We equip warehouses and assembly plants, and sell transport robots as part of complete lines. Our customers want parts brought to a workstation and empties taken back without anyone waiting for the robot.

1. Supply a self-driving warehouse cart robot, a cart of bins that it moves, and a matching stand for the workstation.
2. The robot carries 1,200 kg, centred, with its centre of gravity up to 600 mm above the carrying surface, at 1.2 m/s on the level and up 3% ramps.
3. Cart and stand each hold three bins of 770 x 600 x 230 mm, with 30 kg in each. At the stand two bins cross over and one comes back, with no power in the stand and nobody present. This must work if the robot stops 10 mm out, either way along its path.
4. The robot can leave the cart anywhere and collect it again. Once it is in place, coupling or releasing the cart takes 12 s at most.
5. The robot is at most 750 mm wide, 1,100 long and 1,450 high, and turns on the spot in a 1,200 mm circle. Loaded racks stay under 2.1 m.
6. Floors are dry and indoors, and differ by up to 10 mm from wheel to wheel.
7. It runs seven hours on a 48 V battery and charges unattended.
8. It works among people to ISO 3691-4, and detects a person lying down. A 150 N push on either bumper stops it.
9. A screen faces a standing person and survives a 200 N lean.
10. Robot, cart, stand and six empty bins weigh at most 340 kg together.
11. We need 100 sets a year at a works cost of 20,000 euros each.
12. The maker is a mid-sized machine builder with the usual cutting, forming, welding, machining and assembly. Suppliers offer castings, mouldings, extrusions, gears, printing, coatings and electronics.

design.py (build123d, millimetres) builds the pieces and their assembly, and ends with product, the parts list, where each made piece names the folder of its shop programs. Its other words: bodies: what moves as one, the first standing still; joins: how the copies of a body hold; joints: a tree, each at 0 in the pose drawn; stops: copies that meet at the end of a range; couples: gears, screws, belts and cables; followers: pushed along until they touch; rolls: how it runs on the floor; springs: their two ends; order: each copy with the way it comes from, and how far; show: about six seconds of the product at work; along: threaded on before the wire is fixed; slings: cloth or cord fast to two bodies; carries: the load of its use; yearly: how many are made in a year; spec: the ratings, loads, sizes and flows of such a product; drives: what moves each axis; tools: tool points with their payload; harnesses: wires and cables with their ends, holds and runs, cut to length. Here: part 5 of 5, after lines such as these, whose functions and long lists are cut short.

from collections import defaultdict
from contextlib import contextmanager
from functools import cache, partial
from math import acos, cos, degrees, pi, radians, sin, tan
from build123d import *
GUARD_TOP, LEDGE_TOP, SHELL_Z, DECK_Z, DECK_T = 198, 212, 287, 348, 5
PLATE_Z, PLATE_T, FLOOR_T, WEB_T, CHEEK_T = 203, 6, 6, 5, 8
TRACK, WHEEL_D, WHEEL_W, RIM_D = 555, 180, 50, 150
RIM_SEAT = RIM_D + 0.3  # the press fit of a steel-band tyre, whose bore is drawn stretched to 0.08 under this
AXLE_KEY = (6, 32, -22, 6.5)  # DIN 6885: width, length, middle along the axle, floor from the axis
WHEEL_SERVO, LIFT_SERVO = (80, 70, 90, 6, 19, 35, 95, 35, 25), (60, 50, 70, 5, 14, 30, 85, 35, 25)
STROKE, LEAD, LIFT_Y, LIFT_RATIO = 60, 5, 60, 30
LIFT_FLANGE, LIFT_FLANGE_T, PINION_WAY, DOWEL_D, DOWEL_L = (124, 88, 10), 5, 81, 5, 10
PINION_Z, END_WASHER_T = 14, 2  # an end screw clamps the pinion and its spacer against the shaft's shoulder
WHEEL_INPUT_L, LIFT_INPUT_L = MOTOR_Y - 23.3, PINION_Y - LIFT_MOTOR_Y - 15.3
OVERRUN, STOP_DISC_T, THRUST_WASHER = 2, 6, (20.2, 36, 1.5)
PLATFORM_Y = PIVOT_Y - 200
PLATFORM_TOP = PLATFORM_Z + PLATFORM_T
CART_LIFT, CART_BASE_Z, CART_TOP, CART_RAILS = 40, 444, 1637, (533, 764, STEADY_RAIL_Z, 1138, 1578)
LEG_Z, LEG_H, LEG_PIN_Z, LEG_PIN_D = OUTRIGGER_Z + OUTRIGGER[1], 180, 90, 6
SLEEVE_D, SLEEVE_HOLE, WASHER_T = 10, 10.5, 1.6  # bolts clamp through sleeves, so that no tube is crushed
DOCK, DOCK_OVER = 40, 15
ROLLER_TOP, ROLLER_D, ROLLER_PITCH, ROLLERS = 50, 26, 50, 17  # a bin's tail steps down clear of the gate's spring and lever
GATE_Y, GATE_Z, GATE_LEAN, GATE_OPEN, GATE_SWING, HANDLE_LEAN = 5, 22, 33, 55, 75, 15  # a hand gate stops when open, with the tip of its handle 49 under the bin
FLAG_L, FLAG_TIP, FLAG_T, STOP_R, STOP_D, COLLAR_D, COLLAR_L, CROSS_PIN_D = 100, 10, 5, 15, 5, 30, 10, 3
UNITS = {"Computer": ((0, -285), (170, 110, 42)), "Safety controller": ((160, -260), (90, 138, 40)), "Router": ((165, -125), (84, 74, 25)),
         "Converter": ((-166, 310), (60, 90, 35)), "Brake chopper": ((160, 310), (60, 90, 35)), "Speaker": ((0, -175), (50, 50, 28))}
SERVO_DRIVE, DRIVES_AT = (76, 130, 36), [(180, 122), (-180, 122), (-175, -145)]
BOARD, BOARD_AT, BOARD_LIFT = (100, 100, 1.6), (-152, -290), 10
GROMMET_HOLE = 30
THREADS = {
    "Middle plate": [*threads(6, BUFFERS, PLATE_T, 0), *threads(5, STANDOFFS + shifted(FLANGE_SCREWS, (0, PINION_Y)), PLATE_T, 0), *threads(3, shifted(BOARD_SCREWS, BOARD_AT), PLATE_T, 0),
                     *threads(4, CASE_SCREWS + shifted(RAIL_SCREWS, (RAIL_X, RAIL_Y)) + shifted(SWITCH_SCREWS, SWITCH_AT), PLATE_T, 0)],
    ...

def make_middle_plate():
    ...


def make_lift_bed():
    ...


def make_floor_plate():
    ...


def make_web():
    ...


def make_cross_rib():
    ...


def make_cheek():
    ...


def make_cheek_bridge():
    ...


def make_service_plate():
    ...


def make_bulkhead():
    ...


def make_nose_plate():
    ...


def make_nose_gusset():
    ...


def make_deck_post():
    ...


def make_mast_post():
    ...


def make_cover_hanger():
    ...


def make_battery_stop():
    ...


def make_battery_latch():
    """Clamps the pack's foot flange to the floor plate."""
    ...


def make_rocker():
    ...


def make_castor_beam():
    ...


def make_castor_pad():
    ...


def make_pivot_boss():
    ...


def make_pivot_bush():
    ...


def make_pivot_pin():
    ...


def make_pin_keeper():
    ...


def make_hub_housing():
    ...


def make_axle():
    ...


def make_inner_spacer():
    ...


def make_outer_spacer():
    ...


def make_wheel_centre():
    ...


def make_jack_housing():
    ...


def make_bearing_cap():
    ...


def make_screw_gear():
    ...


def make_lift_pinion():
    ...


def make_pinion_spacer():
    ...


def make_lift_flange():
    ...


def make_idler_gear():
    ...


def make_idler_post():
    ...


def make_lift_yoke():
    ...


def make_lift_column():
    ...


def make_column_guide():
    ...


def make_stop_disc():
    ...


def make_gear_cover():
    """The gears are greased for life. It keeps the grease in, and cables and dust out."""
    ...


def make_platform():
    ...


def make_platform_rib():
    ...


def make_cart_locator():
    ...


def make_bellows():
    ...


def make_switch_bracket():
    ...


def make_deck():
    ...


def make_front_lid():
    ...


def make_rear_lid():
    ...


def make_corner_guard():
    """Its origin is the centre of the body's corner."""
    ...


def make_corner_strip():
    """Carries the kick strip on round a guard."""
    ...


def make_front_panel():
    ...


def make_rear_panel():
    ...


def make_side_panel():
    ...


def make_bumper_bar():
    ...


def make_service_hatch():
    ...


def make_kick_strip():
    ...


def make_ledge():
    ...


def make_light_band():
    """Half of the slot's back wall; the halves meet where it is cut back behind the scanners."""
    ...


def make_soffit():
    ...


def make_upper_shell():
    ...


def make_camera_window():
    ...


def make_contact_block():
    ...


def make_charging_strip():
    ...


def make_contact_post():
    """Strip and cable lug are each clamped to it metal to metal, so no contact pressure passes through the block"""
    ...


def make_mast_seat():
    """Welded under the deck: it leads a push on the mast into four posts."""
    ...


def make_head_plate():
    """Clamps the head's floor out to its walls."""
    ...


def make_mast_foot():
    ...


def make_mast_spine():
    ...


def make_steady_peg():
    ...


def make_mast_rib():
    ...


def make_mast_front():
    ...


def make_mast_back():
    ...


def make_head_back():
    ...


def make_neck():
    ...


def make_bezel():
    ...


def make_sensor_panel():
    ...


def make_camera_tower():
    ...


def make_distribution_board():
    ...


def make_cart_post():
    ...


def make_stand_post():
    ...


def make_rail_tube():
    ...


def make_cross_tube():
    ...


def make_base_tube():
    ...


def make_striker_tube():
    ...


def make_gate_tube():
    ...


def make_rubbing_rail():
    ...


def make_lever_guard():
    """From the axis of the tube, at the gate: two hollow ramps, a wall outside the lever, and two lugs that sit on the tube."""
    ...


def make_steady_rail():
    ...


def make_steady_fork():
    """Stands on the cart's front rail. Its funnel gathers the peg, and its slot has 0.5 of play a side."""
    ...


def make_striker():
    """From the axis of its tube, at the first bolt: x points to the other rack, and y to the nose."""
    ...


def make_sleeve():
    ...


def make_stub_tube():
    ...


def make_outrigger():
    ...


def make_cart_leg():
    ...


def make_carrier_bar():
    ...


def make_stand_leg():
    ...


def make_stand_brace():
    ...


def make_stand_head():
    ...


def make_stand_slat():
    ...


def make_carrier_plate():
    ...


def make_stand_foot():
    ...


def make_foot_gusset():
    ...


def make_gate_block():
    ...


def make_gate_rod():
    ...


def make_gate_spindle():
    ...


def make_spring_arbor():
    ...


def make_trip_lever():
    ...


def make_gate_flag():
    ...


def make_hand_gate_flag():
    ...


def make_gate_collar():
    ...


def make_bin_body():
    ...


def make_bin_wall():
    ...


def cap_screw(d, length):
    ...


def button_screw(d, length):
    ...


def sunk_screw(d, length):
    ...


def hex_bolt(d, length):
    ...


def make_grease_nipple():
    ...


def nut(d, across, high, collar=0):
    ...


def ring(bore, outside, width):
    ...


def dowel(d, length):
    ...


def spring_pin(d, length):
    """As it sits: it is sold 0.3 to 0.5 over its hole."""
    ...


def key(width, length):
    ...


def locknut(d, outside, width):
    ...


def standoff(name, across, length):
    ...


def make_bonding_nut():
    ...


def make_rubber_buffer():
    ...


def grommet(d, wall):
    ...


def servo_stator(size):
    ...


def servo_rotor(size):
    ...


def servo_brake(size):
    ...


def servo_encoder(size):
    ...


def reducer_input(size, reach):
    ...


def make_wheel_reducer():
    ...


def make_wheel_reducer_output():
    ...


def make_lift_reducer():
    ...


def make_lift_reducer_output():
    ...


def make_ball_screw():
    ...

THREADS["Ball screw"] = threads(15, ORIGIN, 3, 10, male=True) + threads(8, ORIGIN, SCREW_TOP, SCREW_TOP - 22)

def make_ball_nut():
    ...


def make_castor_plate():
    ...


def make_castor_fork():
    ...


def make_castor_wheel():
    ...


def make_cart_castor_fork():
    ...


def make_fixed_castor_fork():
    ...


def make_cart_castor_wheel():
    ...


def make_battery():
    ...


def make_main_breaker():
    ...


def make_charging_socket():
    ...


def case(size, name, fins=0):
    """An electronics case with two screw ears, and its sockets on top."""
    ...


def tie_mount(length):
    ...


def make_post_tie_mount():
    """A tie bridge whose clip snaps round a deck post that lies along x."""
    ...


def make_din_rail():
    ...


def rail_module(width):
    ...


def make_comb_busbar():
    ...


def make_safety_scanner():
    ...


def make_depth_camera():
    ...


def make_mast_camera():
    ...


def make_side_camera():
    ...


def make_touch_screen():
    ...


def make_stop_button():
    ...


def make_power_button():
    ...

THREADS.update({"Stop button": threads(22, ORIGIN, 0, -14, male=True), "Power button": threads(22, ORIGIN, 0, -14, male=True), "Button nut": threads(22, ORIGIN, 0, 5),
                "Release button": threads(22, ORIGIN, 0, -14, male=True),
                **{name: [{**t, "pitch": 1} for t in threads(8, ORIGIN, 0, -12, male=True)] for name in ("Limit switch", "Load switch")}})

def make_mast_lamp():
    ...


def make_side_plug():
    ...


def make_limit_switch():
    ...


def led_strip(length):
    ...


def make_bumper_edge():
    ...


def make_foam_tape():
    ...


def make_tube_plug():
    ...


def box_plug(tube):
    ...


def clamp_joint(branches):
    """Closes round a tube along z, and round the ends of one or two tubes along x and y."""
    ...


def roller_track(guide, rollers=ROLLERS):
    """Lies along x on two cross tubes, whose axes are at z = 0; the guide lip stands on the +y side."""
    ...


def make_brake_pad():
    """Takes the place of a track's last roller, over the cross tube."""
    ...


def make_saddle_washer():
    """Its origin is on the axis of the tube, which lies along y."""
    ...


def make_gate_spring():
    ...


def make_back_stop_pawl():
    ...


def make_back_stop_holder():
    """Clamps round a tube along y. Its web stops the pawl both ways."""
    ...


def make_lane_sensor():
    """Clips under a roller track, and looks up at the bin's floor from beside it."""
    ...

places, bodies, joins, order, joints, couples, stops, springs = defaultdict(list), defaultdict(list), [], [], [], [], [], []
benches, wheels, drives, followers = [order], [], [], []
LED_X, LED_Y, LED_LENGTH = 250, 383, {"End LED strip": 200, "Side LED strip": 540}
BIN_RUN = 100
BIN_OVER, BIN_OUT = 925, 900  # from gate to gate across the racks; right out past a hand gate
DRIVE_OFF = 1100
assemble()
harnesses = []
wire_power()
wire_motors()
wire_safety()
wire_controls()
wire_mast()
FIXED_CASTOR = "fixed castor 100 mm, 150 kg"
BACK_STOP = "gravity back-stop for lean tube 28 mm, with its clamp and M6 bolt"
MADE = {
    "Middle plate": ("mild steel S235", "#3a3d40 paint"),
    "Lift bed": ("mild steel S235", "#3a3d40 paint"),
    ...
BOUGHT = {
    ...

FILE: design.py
    "Fixed castor wheel": (FIXED_CASTOR, "black plastic", 250),
    "Bellows": ("lift bellows 398 x 698, 25 to 100 high, coated fabric, with a magnet strip in each end frame", "#161617 rubber", 450, "fabric"),
    "Thrust washer": ("PTFE-lined bronze thrust washer 20 x 36 x 1.5", "bronze", 8),
    "Side plug": ("snap-in blanking plug 12", "#3a3a3c plastic", 1),
    "Rubber buffer": ("rubber buffer 20 x 15 with M6 stud", "black rubber", 10),
    "Grommet": ("rubber grommet 30 x 6", "black rubber", 2),
    "Foam tape": ("double-sided acrylic foam tape 0.5 x 38", "black rubber", 9),
    "Tube plug": ("ribbed plug for tube 28 x 1.5", "#8a8b8f plastic", 3),
    "Outrigger plug": ("ribbed plug for tube 60 x 40 x 2", "#b9b9bb plastic", 12),
    "Bar plug": ("ribbed plug for tube 30 x 30 x 2", "black plastic", 5),
    "Battery": ("LiFePO4 battery 48 V 40 Ah with BMS, protection, thermistor and handle", "#27406b paint", 18000),
    "Computer": ("fanless industrial computer 24 V 35 W with gyroscope, CAN, USB and Ethernet", "aluminium", 1100),
    "Safety controller": ("safety controller PL e 24 V 4 W, with speed monitor for two sine-cosine encoders and contactor feedback", "#e8c11c plastic", 400),
    "Router": ("Wi-Fi router with Ethernet switch 24 V 5 W", "#55585c plastic", 130),
    "Converter": ("DC converter 48 V to 24 V 10 A, 93% efficient", "aluminium", 350),
    "Speaker": ("warning sounder 24 V 2 W", "black plastic", 70),
    "Servo drive": ("servo drive 48 V 20 A, 60 A peak, CAN, brake output with release input, safe torque off", "#1c1c1e paint", 420),
    "DIN rail": ("top-hat rail 35 x 7.5 x 240", "zinc steel", 90),
    "Drive block": ("two-pole distribution block with four delayed electronic fuses (25, 25, 20 and 15 A) that reset at power-on", "#b3261e plastic", 160),
    "Main breaker": ("two-pole panel-mount DC circuit breaker 50 A 80 V", "black plastic", 220),
    "Feed terminal": ("two-pole feed terminal block 16 mm2, 76 A", "#d8d8d4 plastic", 70),
    "Brake chopper": ("brake chopper 48 V with resistor, 3 kJ a stop", "aluminium", 400),
    "Charging socket": ("panel socket XT90E-F, 40 A", "#e8c11c plastic", 14),
    "Release button": ("latching push button 22 mm with two contacts", "stainless steel", 30),
    "Converter fuse": ("electronic fuse 10 A that resets at power-on", "#d8d8d4 plastic", 80),
    "Precharge relay": ("precharge relay module with 47 ohm PTC resistor and 2 A fuse, 24 V coil with suppressor", "#d8d8d4 plastic", 80),
    "Release supply": ("rail DC converter 48 V to 24 V 1.5 A, fused, short-circuit-proof, with enable input", "#d8d8d4 plastic", 90),
    "Charge relay": ("DC relay 30 A with 25 A fuse, 24 V coil", "#d8d8d4 plastic", 170),
    "Contactor": ("DC contactor 63 A with mirror contact, 24 V coil with suppressor", "#8a8d90 plastic", 240),
    "Comb busbar": ("two-pole plug-in comb busbar 63 A", "#8a8d90 plastic", 30),
    "Safety scanner": ("safety laser scanner 270 degrees 24 V 4 W, eight switched fields", "black plastic", 350),
    "Depth camera": ("stereo depth camera, USB", "#55585c plastic", 75),
    "Mast camera": ("camera module, USB", "black plastic", 20),
    "Side camera": ("panel camera 20 mm, USB", "#55585c plastic", 20),
    "Cart camera": ("panel camera 20 mm with ring light, USB", "#55585c plastic", 20),
    "Touch screen": ("touch screen 10 inch 24 V 8 W, USB-C, VESA 75", "#58585a plastic", 750),
    "Stop button": ("emergency stop button 22 mm, two NC contacts", "#c8381e plastic", 50),
    "Power button": ("push button 22 mm with two contacts", "stainless steel", 30),
    "Button nut": ("panel nut M22 x 1", "black plastic", 3),
    "Mast lamp": ("snap-in panel LED lamp 8 mm 24 V", "white plastic", 3),
    "Limit switch": ("inductive proximity sensor M8 24 V, 4 mm range", "stainless steel", 15),
    "Load switch": ("safety inductive sensor M8 24 V PL d, two OSSD outputs", "stainless steel", 15),
    "Switch nut": ("ISO4035 M8x1",),
    "End LED strip": ("blue and green LED strip 24 V 2 W", "white plastic", 10),
    "Side LED strip": ("blue and green LED strip 24 V 4 W", "white plastic", 22),
    "Bumper edge": ("rubber safety edge 26 x 25 with contact strip and M8 socket", "black rubber", 170),
    "Shell standoff": ("hexagon standoff M5 x 75, male and female", "zinc steel", 48),
    "Board standoff": ("hexagon standoff M3 x 10, male and female", "brass", 2),
    "Tee joint": ("lean tube clamp 28 mm, tee, with its M6 bolt", "#b9b9bb paint", 85),
    "Corner joint": ("lean tube clamp 28 mm, corner, with its M6 bolts", "#b9b9bb paint", 140),
    "Roller track": ("roller track 40 x 840 with brake rollers for 0.2 m/s and two tube clips", "zinc steel", 700),
    "Exit track": ("roller track 40 x 840 with brake rollers for 0.2 m/s and two tube clips, less its last roller", "zinc steel", 690),
    "Brake pad": ("ramped brake pad for roller track 40, rubber NBR", "black rubber", 50, "rubber NBR"),
    "Saddle washer": ("saddle washer 22 x 8 for tube 28 and M6", "black plastic", 4),
    "Guide track": ("roller track 40 x 840 with flared side guide and two tube clips", "zinc steel", 800),
    "Gate spring": ("torsion spring, 2.5 wire, 8.95 coils of 23, wound up 110 degrees", "spring steel", 26),
    "Back-stop holder": (BACK_STOP, "zinc steel", 130),
    "Back-stop pawl": (BACK_STOP, "zinc steel", 130),
    "Lane sensor": ("wireless optical lane sensor with its own cell and track clip", "#3a3a3c plastic", 50),
    "Stop pin": ("hardened dowel pin ISO 8734 5 x 24", "steel", 4),
    "Gate pin": ("slotted spring pin ISO 8752 3 x 30", "spring steel", 1),
    "Leg pin": ("slotted spring pin ISO 8752 6 x 32", "spring steel", 4),
    "Washer": ("large washer ISO 7093 6", "zinc steel", 3),
    "Washer M5": ("ISO7089 M5",),
    "Bonding nut": ("bonding nut M4 on a base of 15", "zinc steel", 3),
    "Lock nut M5": ("ISO7040 M5",),
    "Lock nut M6": ("ISO7040 M6",),
    "Tie mount": ("adhesive cable tie bridge 70 x 16", "white plastic", 2),
    "Post tie mount": ("cable tie bridge 50 x 16 with a clip for rod 16", "white plastic", 3),
    "Rail tie mount": ("adhesive cable tie bridge 28 x 16", "white plastic", 1),
    "Mast tie mount": ("adhesive cable tie bridge 28 x 16", "white plastic", 1),
    "Button screw M4x10": ("ISO7380 M4x10 with locking nylon patch",),
    "Button screw M4x6": ("ISO7380 M4x6 with locking nylon patch",),
    "Button screw M5x10": ("ISO7380 M5x10 with locking nylon patch",),
    "Button screw M6x30": ("ISO7380 M6x30 with locking nylon patch",),
    "Button screw M8x16": ("ISO7380 M8x16 with locking nylon patch",),
    "Cap screw M3x6": ("ISO4762 M3x6 with locking nylon patch",),
    "Cap screw M3x10": ("ISO4762 M3x10 with locking nylon patch",),
    "Cap screw M4x8": ("ISO4762 M4x8 with locking nylon patch",),
    "Cap screw M5x16": ("ISO4762 M5x16 with locking nylon patch",),
    "Cap screw M5x20": ("ISO4762 M5x20 with locking nylon patch",),
    "Cap screw M5x35": ("ISO4762 M5x35",),
    "Cap screw M5x60": ("ISO4762 M5x60 with locking nylon patch",),
    "Cap screw M6x12": ("ISO4762 M6x12 with locking nylon patch",),
    "Cap screw M6x20": ("ISO4762 M6x20",),
    "Cap screw M6x45": ("ISO4762 M6x45 with locking nylon patch",),
    "Cap screw M6x70": ("ISO4762 M6x70",),
    "Cap screw M8x20": ("ISO4762 M8x20 with locking nylon patch",),
    "Cap screw M8x30": ("ISO4762 M8x30 with locking nylon patch",),
    "Cap screw M8x35": ("ISO4762 M8x35 with locking nylon patch",),
    "Cap screw M8x40": ("ISO4762 M8x40 with locking nylon patch",),
    "Hex bolt M8x14": ("ISO4017 M8x14 with locking nylon patch",),
    "Sunk screw M5x20": ("ISO10642 M5x20 with locking nylon patch",),
    "Sunk screw M5x30": ("ISO10642 M5x30",),
    "Sunk screw M6x20": ("ISO10642 M6x20 with locking nylon patch",),
    "Sunk screw M6x35": ("ISO10642 M6x35",),
    "Sunk screw M8x16": ("ISO10642 M8x16 with locking nylon patch",),
    "Sunk screw M8x25": ("ISO10642 M8x25 with locking nylon patch",),
}
pieces = {**{name: {"folder": name.lower().replace(" ", "_"), "material": material, "finish": finish} for name, (material, finish) in MADE.items()},
          **{name: dict(zip(("bought", "finish", "grams", "material"), facts)) for name, facts in BOUGHT.items()}}
for piece, listed in THREADS.items():
    pieces[piece]["threads"] = listed

if __name__ == "__main__":
    assembly = Compound(children=[
        *[at * make_middle_plate() for at in places["Middle plate"]],  # Middle plate
        *[at * make_lift_bed() for at in places["Lift bed"]],  # Lift bed
        *[at * make_cross_rib() for at in places["Cross rib"]],  # Cross rib
        *[at * make_bulkhead() for at in places["Bulkhead"]],  # Bulkhead
        *[at * make_web() for at in places["Web"]],  # Web
        *[at * make_cheek() for at in places["Cheek"]],  # Cheek
        *[at * make_cheek_bridge() for at in places["Cheek bridge"]],  # Cheek bridge
        *[at * make_service_plate() for at in places["Service plate"]],  # Service plate
        *[at * make_nose_gusset() for at in places["Nose gusset"]],  # Nose gusset
        *[at * make_nose_plate() for at in places["Nose plate"]],  # Nose plate
        *[at * make_floor_plate() for at in places["Floor plate"]],  # Floor plate
        *[at * make_battery_stop() for at in places["Battery stop"]],  # Battery stop
        *[at * make_deck_post() for at in places["Deck post"]],  # Deck post
        *[at * make_mast_post() for at in places["Mast post"]],  # Mast post
        *[at * make_cover_hanger() for at in places["Cover hanger"]],  # Cover hanger
        *[at * make_rubber_buffer() for at in places["Rubber buffer"]],  # Rubber buffer
        *[at * make_castor_beam() for at in places["Castor beam"]],  # Castor beam
        *[at * make_castor_pad() for at in places["Castor pad"]],  # Castor pad
        *[at * make_pivot_boss() for at in places["Pivot boss"]],  # Pivot boss
        *[at * make_pivot_bush() for at in places["Pivot bush"]],  # Pivot bush
        *[at * make_grease_nipple() for at in places["Grease nipple"]],  # Grease nipple
        *[at * make_castor_plate() for at in places["Castor plate"]],  # Castor plate
        *[at * make_castor_fork() for at in places["Castor fork"]],  # Castor fork
        *[at * make_castor_wheel() for at in places["Castor wheel"]],  # Castor wheel
        *[at * hex_bolt(8, 14) for at in places["Hex bolt M8x14"]],  # Hex bolt M8x14
        *[at * make_pivot_pin() for at in places["Pivot pin"]],  # Pivot pin
        *[at * make_pin_keeper() for at in places["Pin keeper"]],  # Pin keeper
        *[at * cap_screw(6, 12) for at in places["Cap screw M6x12"]],  # Cap screw M6x12
        *[at * make_lift_reducer() for at in places["Lift reducer"]],  # Lift reducer
        *[at * make_lift_reducer_output() for at in places["Lift reducer output"]],  # Lift reducer output
        *[at * reducer_input(LIFT_SERVO, LIFT_INPUT_L) for at in places["Lift reducer input"]],  # Lift reducer input
        *[at * servo_stator(LIFT_SERVO) for at in places["Lift motor stator"]],  # Lift motor stator
        *[at * servo_rotor(LIFT_SERVO) for at in places["Lift motor rotor"]],  # Lift motor rotor
        *[at * servo_brake(LIFT_SERVO) for at in places["Lift motor brake"]],  # Lift motor brake
        *[at * servo_encoder(LIFT_SERVO) for at in places["Lift motor encoder"]],  # Lift motor encoder
        *[at * cap_screw(5, 16) for at in places["Cap screw M5x16"]],  # Cap screw M5x16
        *[at * make_lift_pinion() for at in places["Lift pinion"]],  # Lift pinion
        *[at * make_lift_flange() for at in places["Lift flange"]],  # Lift flange
        *[at * dowel(DOWEL_D, DOWEL_L) for at in places["Flange dowel"]],  # Flange dowel
        *[at * make_pinion_spacer() for at in places["Pinion spacer"]],  # Pinion spacer
        *[at * key(5, 20) for at in places["Pinion key"]],  # Pinion key
        *[at * ring(6.6, 22, END_WASHER_T) for at in places["End washer"]],  # End washer
        *[at * button_screw(6, 30) for at in places["Button screw M6x30"]],  # Button screw M6x30
        *[at * make_idler_post() for at in places["Idler post"]],  # Idler post
        *[at * ring(9, 28, 3) for at in places["Idler washer"]],  # Idler washer
        *[at * cap_screw(8, 20) for at in places["Cap screw M8x20"]],  # Cap screw M8x20
        *[at * make_idler_gear() for at in places["Idler gear"]],  # Idler gear
        *[at * ring(28.9, 37, 7) for at in places["Idler bearing outer ring"]],  # Idler bearing outer ring
        *[at * ring(25, 28.8, 7) for at in places["Idler bearing inner ring"]],  # Idler bearing inner ring
        *[at * make_lift_yoke() for at in places["Lift yoke"]],  # Lift yoke
        *[at * make_lift_column() for at in places["Lift column"]],  # Lift column
        *[at * make_ball_screw() for at in places["Ball screw"]],  # Ball screw
        *[at * make_ball_nut() for at in places["Ball nut"]],  # Ball nut
        *[at * cap_screw(5, 20) for at in places["Cap screw M5x20"]],  # Cap screw M5x20
        *[at * make_stop_disc() for at in places["Stop disc"]],  # Stop disc
        *[at * make_gear_cover() for at in places["Gear cover"]],  # Gear cover
        *[at * ring(*THRUST_WASHER) for at in places["Thrust washer"]],  # Thrust washer
        *[at * key(5, 16) for at in places["Gear key"]],  # Gear key
        *[at * make_screw_gear() for at in places["Screw gear"]],  # Screw gear
        *[at * make_bearing_cap() for at in places["Bearing cap"]],  # Bearing cap
        *[at * ring(23.6, 35, 22) for at in places["Thrust bearing outer ring"]],  # Thrust bearing outer ring
        *[at * ring(15, 23.5, 22) for at in places["Thrust bearing inner ring"]],  # Thrust bearing inner ring
        *[at * locknut(15, 25, 5) for at in places["Jack locknut"]],  # Jack locknut
        *[at * make_jack_housing() for at in places["Jack housing"]],  # Jack housing
        *[at * cap_screw(6, 45) for at in places["Cap screw M6x45"]],  # Cap screw M6x45
        *[at * make_switch_bracket() for at in places["Switch bracket"]],  # Switch bracket
        *[at * make_limit_switch() for at in places["Limit switch"]],  # Limit switch
        *[at * make_limit_switch() for at in places["Load switch"]],  # Load switch
        *[at * nut(8, 13, 4) for at in places["Switch nut"]],  # Switch nut
        *[at * cap_screw(4, 8) for at in places["Cap screw M4x8"]],  # Cap screw M4x8
        *[at * make_rocker() for at in places["Rocker"]],  # Rocker
        *[at * make_hub_housing() for at in places["Hub housing"]],  # Hub housing
        *[at * ring(33.7, 52, 15) for at in places["Wheel bearing outer ring"]],  # Wheel bearing outer ring
        *[at * ring(25, 33.6, 15) for at in places["Wheel bearing inner ring"]],  # Wheel bearing inner ring
        *[at * make_outer_spacer() for at in places["Outer spacer"]],  # Outer spacer
        *[at * ring(32, 47, 7) for at in places["Lip seal"]],  # Lip seal
        *[at * make_axle() for at in places["Axle"]],  # Axle
        *[at * make_inner_spacer() for at in places["Inner spacer"]],  # Inner spacer
        *[at * locknut(25, 38, 7) for at in places["Axle locknut"]],  # Axle locknut
        *[at * key(*AXLE_KEY[:2]) for at in places["Axle key"]],  # Axle key
        *[at * make_wheel_reducer() for at in places["Wheel reducer"]],  # Wheel reducer
        *[at * make_wheel_reducer_output() for at in places["Wheel reducer output"]],  # Wheel reducer output
        *[at * reducer_input(WHEEL_SERVO, WHEEL_INPUT_L) for at in places["Wheel reducer input"]],  # Wheel reducer input
        *[at * cap_screw(8, 35) for at in places["Cap screw M8x35"]],  # Cap screw M8x35
        *[at * servo_stator(WHEEL_SERVO) for at in places["Wheel motor stator"]],  # Wheel motor stator
        *[at * servo_rotor(WHEEL_SERVO) for at in places["Wheel motor rotor"]],  # Wheel motor rotor
        *[at * servo_brake(WHEEL_SERVO) for at in places["Wheel motor brake"]],  # Wheel motor brake
        *[at * servo_encoder(WHEEL_SERVO) for at in places["Wheel motor encoder"]],  # Wheel motor encoder
        *[at * cap_screw(6, 20) for at in places["Cap screw M6x20"]],  # Cap screw M6x20
        *[at * make_wheel_centre() for at in places["Wheel centre"]],  # Wheel centre
        *[at * ring(RIM_SEAT - 0.08, WHEEL_D, WHEEL_W) for at in places["Tyre"]],  # Tyre
        *[at * sunk_screw(8, 16) for at in places["Sunk screw M8x16"]],  # Sunk screw M8x16
        *[at * grommet(GROMMET_HOLE, PLATE_T) for at in places["Grommet"]],  # Grommet
        *[at * make_post_tie_mount() for at in places["Post tie mount"]],  # Post tie mount
        *[at * case(UNITS["Computer"][1], "Computer", 9) for at in places["Computer"]],  # Computer
        *[at * case(UNITS["Safety controller"][1], "Safety controller") for at in places["Safety controller"]],  # Safety controller
        *[at * case(UNITS["Router"][1], "Router") for at in places["Router"]],  # Router
        *[at * case(UNITS["Converter"][1], "Converter", 7) for at in places["Converter"]],  # Converter
        *[at * case(UNITS["Brake chopper"][1], "Brake chopper", 7) for at in places["Brake chopper"]],  # Brake chopper
        *[at * case(UNITS["Speaker"][1], "Speaker") for at in places["Speaker"]],  # Speaker
        *[at * case(SERVO_DRIVE, "Servo drive", 10) for at in places["Servo drive"]],  # Servo drive
        *[at * standoff("Board standoff", 5.5, BOARD_LIFT) for at in places["Board standoff"]],  # Board standoff
        *[at * make_distribution_board() for at in places["Distribution board"]],  # Distribution board
        *[at * cap_screw(3, 6) for at in places["Cap screw M3x6"]],  # Cap screw M3x6
        *[at * make_din_rail() for at in places["DIN rail"]],  # DIN rail
        *[at * rail_module(17.5) for at in places["Release supply"]],  # Release supply
        *[at * rail_module(17.5) for at in places["Precharge relay"]],  # Precharge relay
        *[at * rail_module(36) for at in places["Converter fuse"]],  # Converter fuse
        *[at * rail_module(36) for at in places["Charge relay"]],  # Charge relay
        *[at * rail_module(36) for at in places["Feed terminal"]],  # Feed terminal
        *[at * rail_module(36) for at in places["Contactor"]],  # Contactor
        *[at * rail_module(36) for at in places["Drive block"]],  # Drive block
        *[at * make_comb_busbar() for at in places["Comb busbar"]],  # Comb busbar
        *[at * tie_mount(28) for at in places["Rail tie mount"]],  # Rail tie mount
        *[at * make_safety_scanner() for at in places["Safety scanner"]],  # Safety scanner
        *[at * make_main_breaker() for at in places["Main breaker"]],  # Main breaker
        *[at * cap_screw(3, 10) for at in places["Cap screw M3x10"]],  # Cap screw M3x10
        *[at * make_power_button() for at in places["Release button"]],  # Release button
        *[at * make_charging_socket() for at in places["Charging socket"]],  # Charging socket
        *[at * make_battery() for at in places["Battery"]],  # Battery
        *[at * make_battery_latch() for at in places["Battery latch"]],  # Battery latch
        *[at * make_contact_block() for at in places["Contact block"]],  # Contact block
        *[at * make_contact_post() for at in places["Contact post"]],  # Contact post
        *[at * make_charging_strip() for at in places["Charging strip"]],  # Charging strip
        *[at * sunk_screw(5, 30) for at in places["Sunk screw M5x30"]],  # Sunk screw M5x30
        *[at * ring(5.3, 10, 1) for at in places["Washer M5"]],  # Washer M5
        *[at * nut(5, 8, 4.7, 1.5) for at in places["Lock nut M5"]],  # Lock nut M5
        *[at * sunk_screw(5, 20) for at in places["Sunk screw M5x20"]],  # Sunk screw M5x20
        *[at * make_front_panel() for at in places["Front panel"]],  # Front panel
        *[at * make_bumper_edge() for at in places["Bumper edge"]],  # Bumper edge
        *[at * make_bumper_bar() for at in places["Bumper bar"]],  # Bumper bar
        *[at * make_rear_panel() for at in places["Rear panel"]],  # Rear panel
        *[at * make_side_panel() for at in places["Side panel"]],  # Side panel
        *[at * make_foam_tape() for at in places["Foam tape"]],  # Foam tape
        *[at * make_kick_strip() for at in places["Kick strip"]],  # Kick strip
        *[at * make_service_hatch() for at in places["Service hatch"]],  # Service hatch
        *[at * make_bonding_nut() for at in places["Bonding nut"]],  # Bonding nut
        *[at * button_screw(4, 10) for at in places["Button screw M4x10"]],  # Button screw M4x10
        *[at * make_corner_guard() for at in places["Corner guard"]],  # Corner guard
        *[at * make_corner_strip() for at in places["Corner strip"]],  # Corner strip
        *[at * button_screw(5, 10) for at in places["Button screw M5x10"]],  # Button screw M5x10
        *[at * make_ledge() for at in places["Ledge"]],  # Ledge
        *[at * standoff("Shell standoff", 10, SHELL_Z - LEDGE_TOP) for at in places["Shell standoff"]],  # Shell standoff
        *[at * make_light_band() for at in places["Light band"]],  # Light band
        *[at * make_soffit() for at in places["Soffit"]],  # Soffit
        *[at * make_depth_camera() for at in places["Depth camera"]],  # Depth camera
        *[at * led_strip(LED_LENGTH["End LED strip"]) for at in places["End LED strip"]],  # End LED strip
        *[at * led_strip(LED_LENGTH["Side LED strip"]) for at in places["Side LED strip"]],  # Side LED strip
        *[at * tie_mount(70) for at in places["Tie mount"]],  # Tie mount
        *[at * make_upper_shell() for at in places["Upper shell"]],  # Upper shell
        *[at * make_camera_window() for at in places["Camera window"]],  # Camera window
        *[at * make_side_plug() for at in places["Side plug"]],  # Side plug
        *[at * make_stop_button() for at in places["Stop button"]],  # Stop button
        *[at * nut(22, 26, 5) for at in places["Button nut"]],  # Button nut
        *[at * make_power_button() for at in places["Power button"]],  # Power button
        *[at * make_deck() for at in places["Deck"]],  # Deck
        *[at * make_mast_seat() for at in places["Mast seat"]],  # Mast seat
        *[at * button_screw(8, 16) for at in places["Button screw M8x16"]],  # Button screw M8x16
        *[at * sunk_screw(8, 25) for at in places["Sunk screw M8x25"]],  # Sunk screw M8x25
        *[at * make_column_guide() for at in places["Column guide"]],  # Column guide
        *[at * ring(60, 65, 30) for at in places["Guide bush"]],  # Guide bush
        *[at * ring(60, 68, 5) for at in places["Wiper"]],  # Wiper
        *[at * make_side_camera() for at in places["Cart camera"]],  # Cart camera
        *[at * make_rear_lid() for at in places["Rear lid"]],  # Rear lid
        *[at * make_front_lid() for at in places["Front lid"]],  # Front lid
        *[at * button_screw(4, 6) for at in places["Button screw M4x6"]],  # Button screw M4x6
        *[at * make_bellows() for at in places["Bellows"]],  # Bellows
        *[at * make_platform() for at in places["Platform"]],  # Platform
        *[at * make_platform_rib() for at in places["Platform rib"]],  # Platform rib
        *[at * make_cart_locator() for at in places["Cart locator"]],  # Cart locator
        *[at * sunk_screw(6, 20) for at in places["Sunk screw M6x20"]],  # Sunk screw M6x20
        *[at * sunk_screw(6, 35) for at in places["Sunk screw M6x35"]],  # Sunk screw M6x35
        *[at * nut(6, 10, 5.2, 1.8) for at in places["Lock nut M6"]],  # Lock nut M6
        *[at * make_camera_tower() for at in places["Camera tower"]],  # Camera tower
        *[at * make_side_camera() for at in places["Side camera"]],  # Side camera
        *[at * make_mast_foot() for at in places["Mast foot"]],  # Mast foot
        *[at * make_mast_spine() for at in places["Mast spine"]],  # Mast spine
        *[at * make_mast_rib() for at in places["Mast rib"]],  # Mast rib
        *[at * make_steady_peg() for at in places["Steady peg"]],  # Steady peg
        *[at * cap_screw(8, 30) for at in places["Cap screw M8x30"]],  # Cap screw M8x30
        *[at * cap_screw(8, 40) for at in places["Cap screw M8x40"]],  # Cap screw M8x40
        *[at * tie_mount(28) for at in places["Mast tie mount"]],  # Mast tie mount
        *[at * make_mast_camera() for at in places["Mast camera"]],  # Mast camera
        *[at * make_neck() for at in places["Neck"]],  # Neck
        *[at * make_head_back() for at in places["Head back"]],  # Head back
        *[at * make_head_plate() for at in places["Head plate"]],  # Head plate

        *[at * cap_screw(5, 60) for at in places["Cap screw M5x60"]],  # Cap screw M5x60
        *[at * make_bezel() for at in places["Bezel"]],  # Bezel
        *[at * make_touch_screen() for at in places["Touch screen"]],  # Touch screen
        *[at * make_mast_back() for at in places["Mast back"]],  # Mast back
        *[at * make_mast_front() for at in places["Mast front"]],  # Mast front
        *[at * make_sensor_panel() for at in places["Sensor panel"]],  # Sensor panel
        *[at * make_mast_lamp() for at in places["Mast lamp"]],  # Mast lamp
        *[at * make_rail_tube() for at in places["Rail tube"]],  # Rail tube
        *[at * make_stub_tube() for at in places["Stub tube"]],  # Stub tube
        *[at * make_cross_tube() for at in places["Cross tube"]],  # Cross tube
        *[at * clamp_joint(1) for at in places["Tee joint"]],  # Tee joint
        *[at * make_tube_plug() for at in places["Tube plug"]],  # Tube plug
        *[at * make_base_tube() for at in places["Base tube"]],  # Base tube
        *[at * clamp_joint(2) for at in places["Corner joint"]],  # Corner joint
        *[at * make_carrier_plate() for at in places["Carrier plate"]],  # Carrier plate
        *[at * make_carrier_bar() for at in places["Carrier bar"]],  # Carrier bar
        *[at * box_plug("Carrier bar") for at in places["Bar plug"]],  # Bar plug
        *[at * make_sleeve() for at in places["Sleeve"]],  # Sleeve
        *[at * ring(6.4, 18, WASHER_T) for at in places["Washer"]],  # Washer
        *[at * cap_screw(6, 70) for at in places["Cap screw M6x70"]],  # Cap screw M6x70
        *[at * make_cart_post() for at in places["Cart post"]],  # Cart post
        *[at * make_outrigger() for at in places["Outrigger"]],  # Outrigger
        *[at * make_cart_leg() for at in places["Cart leg"]],  # Cart leg
        *[at * box_plug("Outrigger") for at in places["Outrigger plug"]],  # Outrigger plug
        *[at * make_castor_plate() for at in places["Cart castor plate"]],  # Cart castor plate
        *[at * make_cart_castor_fork() for at in places["Cart castor fork"]],  # Cart castor fork
        *[at * make_cart_castor_wheel() for at in places["Cart castor wheel"]],  # Cart castor wheel
        *[at * make_fixed_castor_fork() for at in places["Fixed castor fork"]],  # Fixed castor fork
        *[at * make_cart_castor_wheel() for at in places["Fixed castor wheel"]],  # Fixed castor wheel
        *[at * spring_pin(LEG_PIN_D, 32) for at in places["Leg pin"]],  # Leg pin
        *[at * make_gate_block() for at in places["Gate block"]],  # Gate block
        *[at * dowel(STOP_D, 24) for at in places["Stop pin"]],  # Stop pin
        *[at * make_gate_flag() for at in places["Gate flag"]],  # Gate flag
        *[at * make_hand_gate_flag() for at in places["Hand gate flag"]],  # Hand gate flag
        *[at * make_gate_collar() for at in places["Gate collar"]],  # Gate collar
        *[at * make_spring_arbor() for at in places["Spring arbor"]],  # Spring arbor
        *[at * make_gate_spring() for at in places["Gate spring"]],  # Gate spring
        *[at * make_trip_lever() for at in places["Trip lever"]],  # Trip lever
        *[at * make_gate_spindle() for at in places["Gate spindle"]],  # Gate spindle
        *[at * make_gate_tube() for at in places["Gate tube"]],  # Gate tube
        *[at * make_lever_guard() for at in places["Lever guard"]],  # Lever guard
        *[at * make_saddle_washer() for at in places["Saddle washer"]],  # Saddle washer
        *[at * make_rubbing_rail() for at in places["Rubbing rail"]],  # Rubbing rail
        *[at * spring_pin(CROSS_PIN_D, COLLAR_D) for at in places["Gate pin"]],  # Gate pin
        *[at * cap_screw(5, 35) for at in places["Cap screw M5x35"]],  # Cap screw M5x35
        *[at * make_back_stop_holder() for at in places["Back-stop holder"]],  # Back-stop holder
        *[at * make_back_stop_pawl() for at in places["Back-stop pawl"]],  # Back-stop pawl
        *[at * roller_track(False) for at in places["Roller track"]],  # Roller track
        *[at * roller_track(False, ROLLERS - 1) for at in places["Exit track"]],  # Exit track
        *[at * make_brake_pad() for at in places["Brake pad"]],  # Brake pad
        *[at * roller_track(True) for at in places["Guide track"]],  # Guide track
        *[at * make_lane_sensor() for at in places["Lane sensor"]],  # Lane sensor
        *[at * make_bin_body() for at in places["Bin body"]],  # Bin body
        *[at * make_bin_wall() for at in places["Bin wall"]],  # Bin wall
        *[at * make_gate_rod() for at in places["Gate rod"]],  # Gate rod
        *[at * make_striker_tube() for at in places["Striker tube"]],  # Striker tube
        *[at * make_striker() for at in places["Striker"]],  # Striker
        *[at * make_steady_rail() for at in places["Steady rail"]],  # Steady rail
        *[at * make_steady_fork() for at in places["Steady fork"]],  # Steady fork
        *[at * make_stand_brace() for at in places["Stand brace"]],  # Stand brace
        *[at * make_stand_leg() for at in places["Stand leg"]],  # Stand leg
        *[at * make_stand_foot() for at in places["Stand foot"]],  # Stand foot
        *[at * make_foot_gusset() for at in places["Foot gusset"]],  # Foot gusset
        *[at * make_stand_head() for at in places["Stand head"]],  # Stand head
        *[at * make_stand_slat() for at in places["Stand slat"]],  # Stand slat
        *[at * make_stand_post() for at in places["Stand post"]],  # Stand post
    ])

product = {
    "name": "Autonomous mobile robot with lift, gravity cart and stand",
    "yearly": 100,
    "pieces": pieces,
    "bodies": dict(bodies),
    "joins": joins,
    "joints": joints,
    "stops": stops,
    "couples": couples,
    "springs": springs,
    "followers": followers,
    "slings": [["Bellows-1", "chassis", "lift"]],
    "drives": drives,
    "tools": [{"on": "Platform-1", "at": [0, PLATFORM_Y, PLATFORM_TOP], "payload_kg": 1200}],
    "rolls": {"along": [0, -1, 0], "wheels": wheels},  # it also steers and turns on the spot, by its two wheels' speeds
    "carries": [{"on": ["Platform-1"], "newtons": 11800}, {"on": ["Bin body-2"], "newtons": 300}],  # 1200 kg on the platform; each bin takes 30 kg, and one is listed
    "harnesses": harnesses,
    "order": order,
    "show": [{"light": True, "seconds": 0.2},
             {"move": {"cart bin 3": BIN_RUN}, "seconds": 0.4},
             {"move": {"roll": DRIVE_OFF, "stand": DRIVE_OFF}, "seconds": 1.3},
             {"move": {"lift": -CART_LIFT}, "seconds": 0.7},
             {"move": {"lift": -STROKE, "cart": STROKE - CART_LIFT}, "seconds": 0.3},
             {"move": {"lift": -CART_LIFT, "cart": 0}, "seconds": 0.3},
             {"move": {"lift": 0}, "seconds": 0.7},
             {"move": {"roll": 0, "stand": 0}, "seconds": 1.3},
             {"move": {"stand gate 1": GATE_OPEN, "stand gate 2": GATE_OPEN, "cart gate 3": GATE_OPEN}, "seconds": 0.3},
             {"move": {"stand bin 1": BIN_OUT, "stand bin 2": BIN_OUT, "cart bin 3": BIN_OUT}, "seconds": 1},
             {"move": {"stand gate 1": 0, "stand gate 2": 0, "cart gate 3": 0}, "seconds": 0.2},
             {"move": {"roll": -DOCK, "stand": -DOCK}, "seconds": 0.5},
             {"move": {"cart bin 1": BIN_OVER, "cart bin 2": BIN_OVER, "stand bin 3": BIN_OVER}, "seconds": 1.4}],
    "spec": {"grams": 305000, "volts": 48, "watts": 260, "run_hours": 7},
}
